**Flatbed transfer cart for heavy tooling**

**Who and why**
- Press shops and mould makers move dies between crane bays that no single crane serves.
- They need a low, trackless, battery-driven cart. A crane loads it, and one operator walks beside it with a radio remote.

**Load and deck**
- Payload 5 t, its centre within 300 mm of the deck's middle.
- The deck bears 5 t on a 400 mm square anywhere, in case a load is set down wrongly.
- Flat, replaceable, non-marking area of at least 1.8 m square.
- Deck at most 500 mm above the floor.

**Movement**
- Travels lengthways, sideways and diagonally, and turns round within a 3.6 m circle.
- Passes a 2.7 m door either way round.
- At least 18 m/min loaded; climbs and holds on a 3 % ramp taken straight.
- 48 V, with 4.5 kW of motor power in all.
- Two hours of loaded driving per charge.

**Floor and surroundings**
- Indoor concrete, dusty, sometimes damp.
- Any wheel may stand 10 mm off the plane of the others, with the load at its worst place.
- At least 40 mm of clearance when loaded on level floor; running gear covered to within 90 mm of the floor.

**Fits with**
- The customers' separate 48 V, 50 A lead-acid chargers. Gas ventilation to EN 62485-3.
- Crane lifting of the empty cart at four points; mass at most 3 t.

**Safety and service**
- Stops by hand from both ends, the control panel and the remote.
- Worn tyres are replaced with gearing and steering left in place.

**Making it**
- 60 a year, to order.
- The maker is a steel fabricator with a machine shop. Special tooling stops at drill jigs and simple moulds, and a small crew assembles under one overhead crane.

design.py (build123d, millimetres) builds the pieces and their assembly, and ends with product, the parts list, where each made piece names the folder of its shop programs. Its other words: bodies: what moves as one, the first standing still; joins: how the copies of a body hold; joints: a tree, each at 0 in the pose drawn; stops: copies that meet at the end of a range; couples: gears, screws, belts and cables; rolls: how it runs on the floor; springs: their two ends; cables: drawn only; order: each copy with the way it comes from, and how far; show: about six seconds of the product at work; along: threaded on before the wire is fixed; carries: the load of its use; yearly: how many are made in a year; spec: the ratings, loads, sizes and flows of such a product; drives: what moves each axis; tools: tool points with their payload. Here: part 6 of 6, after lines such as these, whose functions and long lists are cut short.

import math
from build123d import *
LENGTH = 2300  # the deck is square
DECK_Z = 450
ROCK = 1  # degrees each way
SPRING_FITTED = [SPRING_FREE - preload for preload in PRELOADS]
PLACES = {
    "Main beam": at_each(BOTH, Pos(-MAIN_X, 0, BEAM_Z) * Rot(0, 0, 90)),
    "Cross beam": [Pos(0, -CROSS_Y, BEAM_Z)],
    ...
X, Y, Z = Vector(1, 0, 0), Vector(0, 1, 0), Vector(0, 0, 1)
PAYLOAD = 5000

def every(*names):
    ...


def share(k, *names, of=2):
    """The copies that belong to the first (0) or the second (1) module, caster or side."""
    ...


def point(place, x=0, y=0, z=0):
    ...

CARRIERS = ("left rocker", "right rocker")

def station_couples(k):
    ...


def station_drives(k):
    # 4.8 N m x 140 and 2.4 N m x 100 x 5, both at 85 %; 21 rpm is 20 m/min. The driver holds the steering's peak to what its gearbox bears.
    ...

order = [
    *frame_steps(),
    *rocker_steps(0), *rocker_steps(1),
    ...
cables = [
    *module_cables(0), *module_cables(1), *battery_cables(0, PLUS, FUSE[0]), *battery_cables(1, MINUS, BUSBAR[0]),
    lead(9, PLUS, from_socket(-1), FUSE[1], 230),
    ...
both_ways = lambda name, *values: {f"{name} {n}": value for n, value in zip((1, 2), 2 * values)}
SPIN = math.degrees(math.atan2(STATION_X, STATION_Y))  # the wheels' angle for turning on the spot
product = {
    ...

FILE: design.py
    "stops": [{"joint": CARRIERS[n // 2], "at": s * ROCK, "between": share(n, "Rocker stop screw", "Spring seat", of=4)} for n, s in enumerate(2 * (-1, 1))],
    "springs": [{"copy": copy, "from": ["frame", point(place, z=fitted)], "to": [CARRIERS[n // 2], place.position]}
                for name, fitted in zip(("Drive spring", "Caster spring"), SPRING_FITTED) for n, (copy, place) in enumerate(zip(every(name), PLACES[name]))],
    "couples": [*station_couples(0), *station_couples(1)],
    "drives": [*station_drives(0), *station_drives(1)],
    "rolls": {"along": X, "wheels": [[f"{name} {n}", copy] for name, tyre in (("drive", "Drive tread"), ("caster wheel", "Caster tread")) for n, copy in enumerate(every(tyre), 1)]},
    "tools": [{"on": "Middle inlay-1", "at": [0, 0, DECK_Z], "payload_kg": PAYLOAD}],
    "carries": [{"on": every("Near inlay", "Middle inlay", "Far inlay"), "newtons": 9.81 * PAYLOAD}],
    "cables": cables,
    "order": order,  # the cables go in before the saddles, clips and box lid that close over them
    "show": [{"move": {"key switch": 90}, "seconds": 0.4},
             {"move": {"roll": 700}, "seconds": 1.6},
             {"move": {**both_ways("steer", 90), **both_ways("caster swivel", 90)}, "seconds": 1.2},
             {"move": {**both_ways("steer", -SPIN), **both_ways("caster swivel", SPIN)}, "seconds": 1.4},
             {"move": {**both_ways("steer", 0), **both_ways("caster swivel", 0)}, "seconds": 0.8},
             {"move": {"roll": 1400}, "seconds": 1.6}],
    "spec": {"size": [None, LENGTH, None], "grams": 2500000, "volts": 48, "watts": 4500},
}
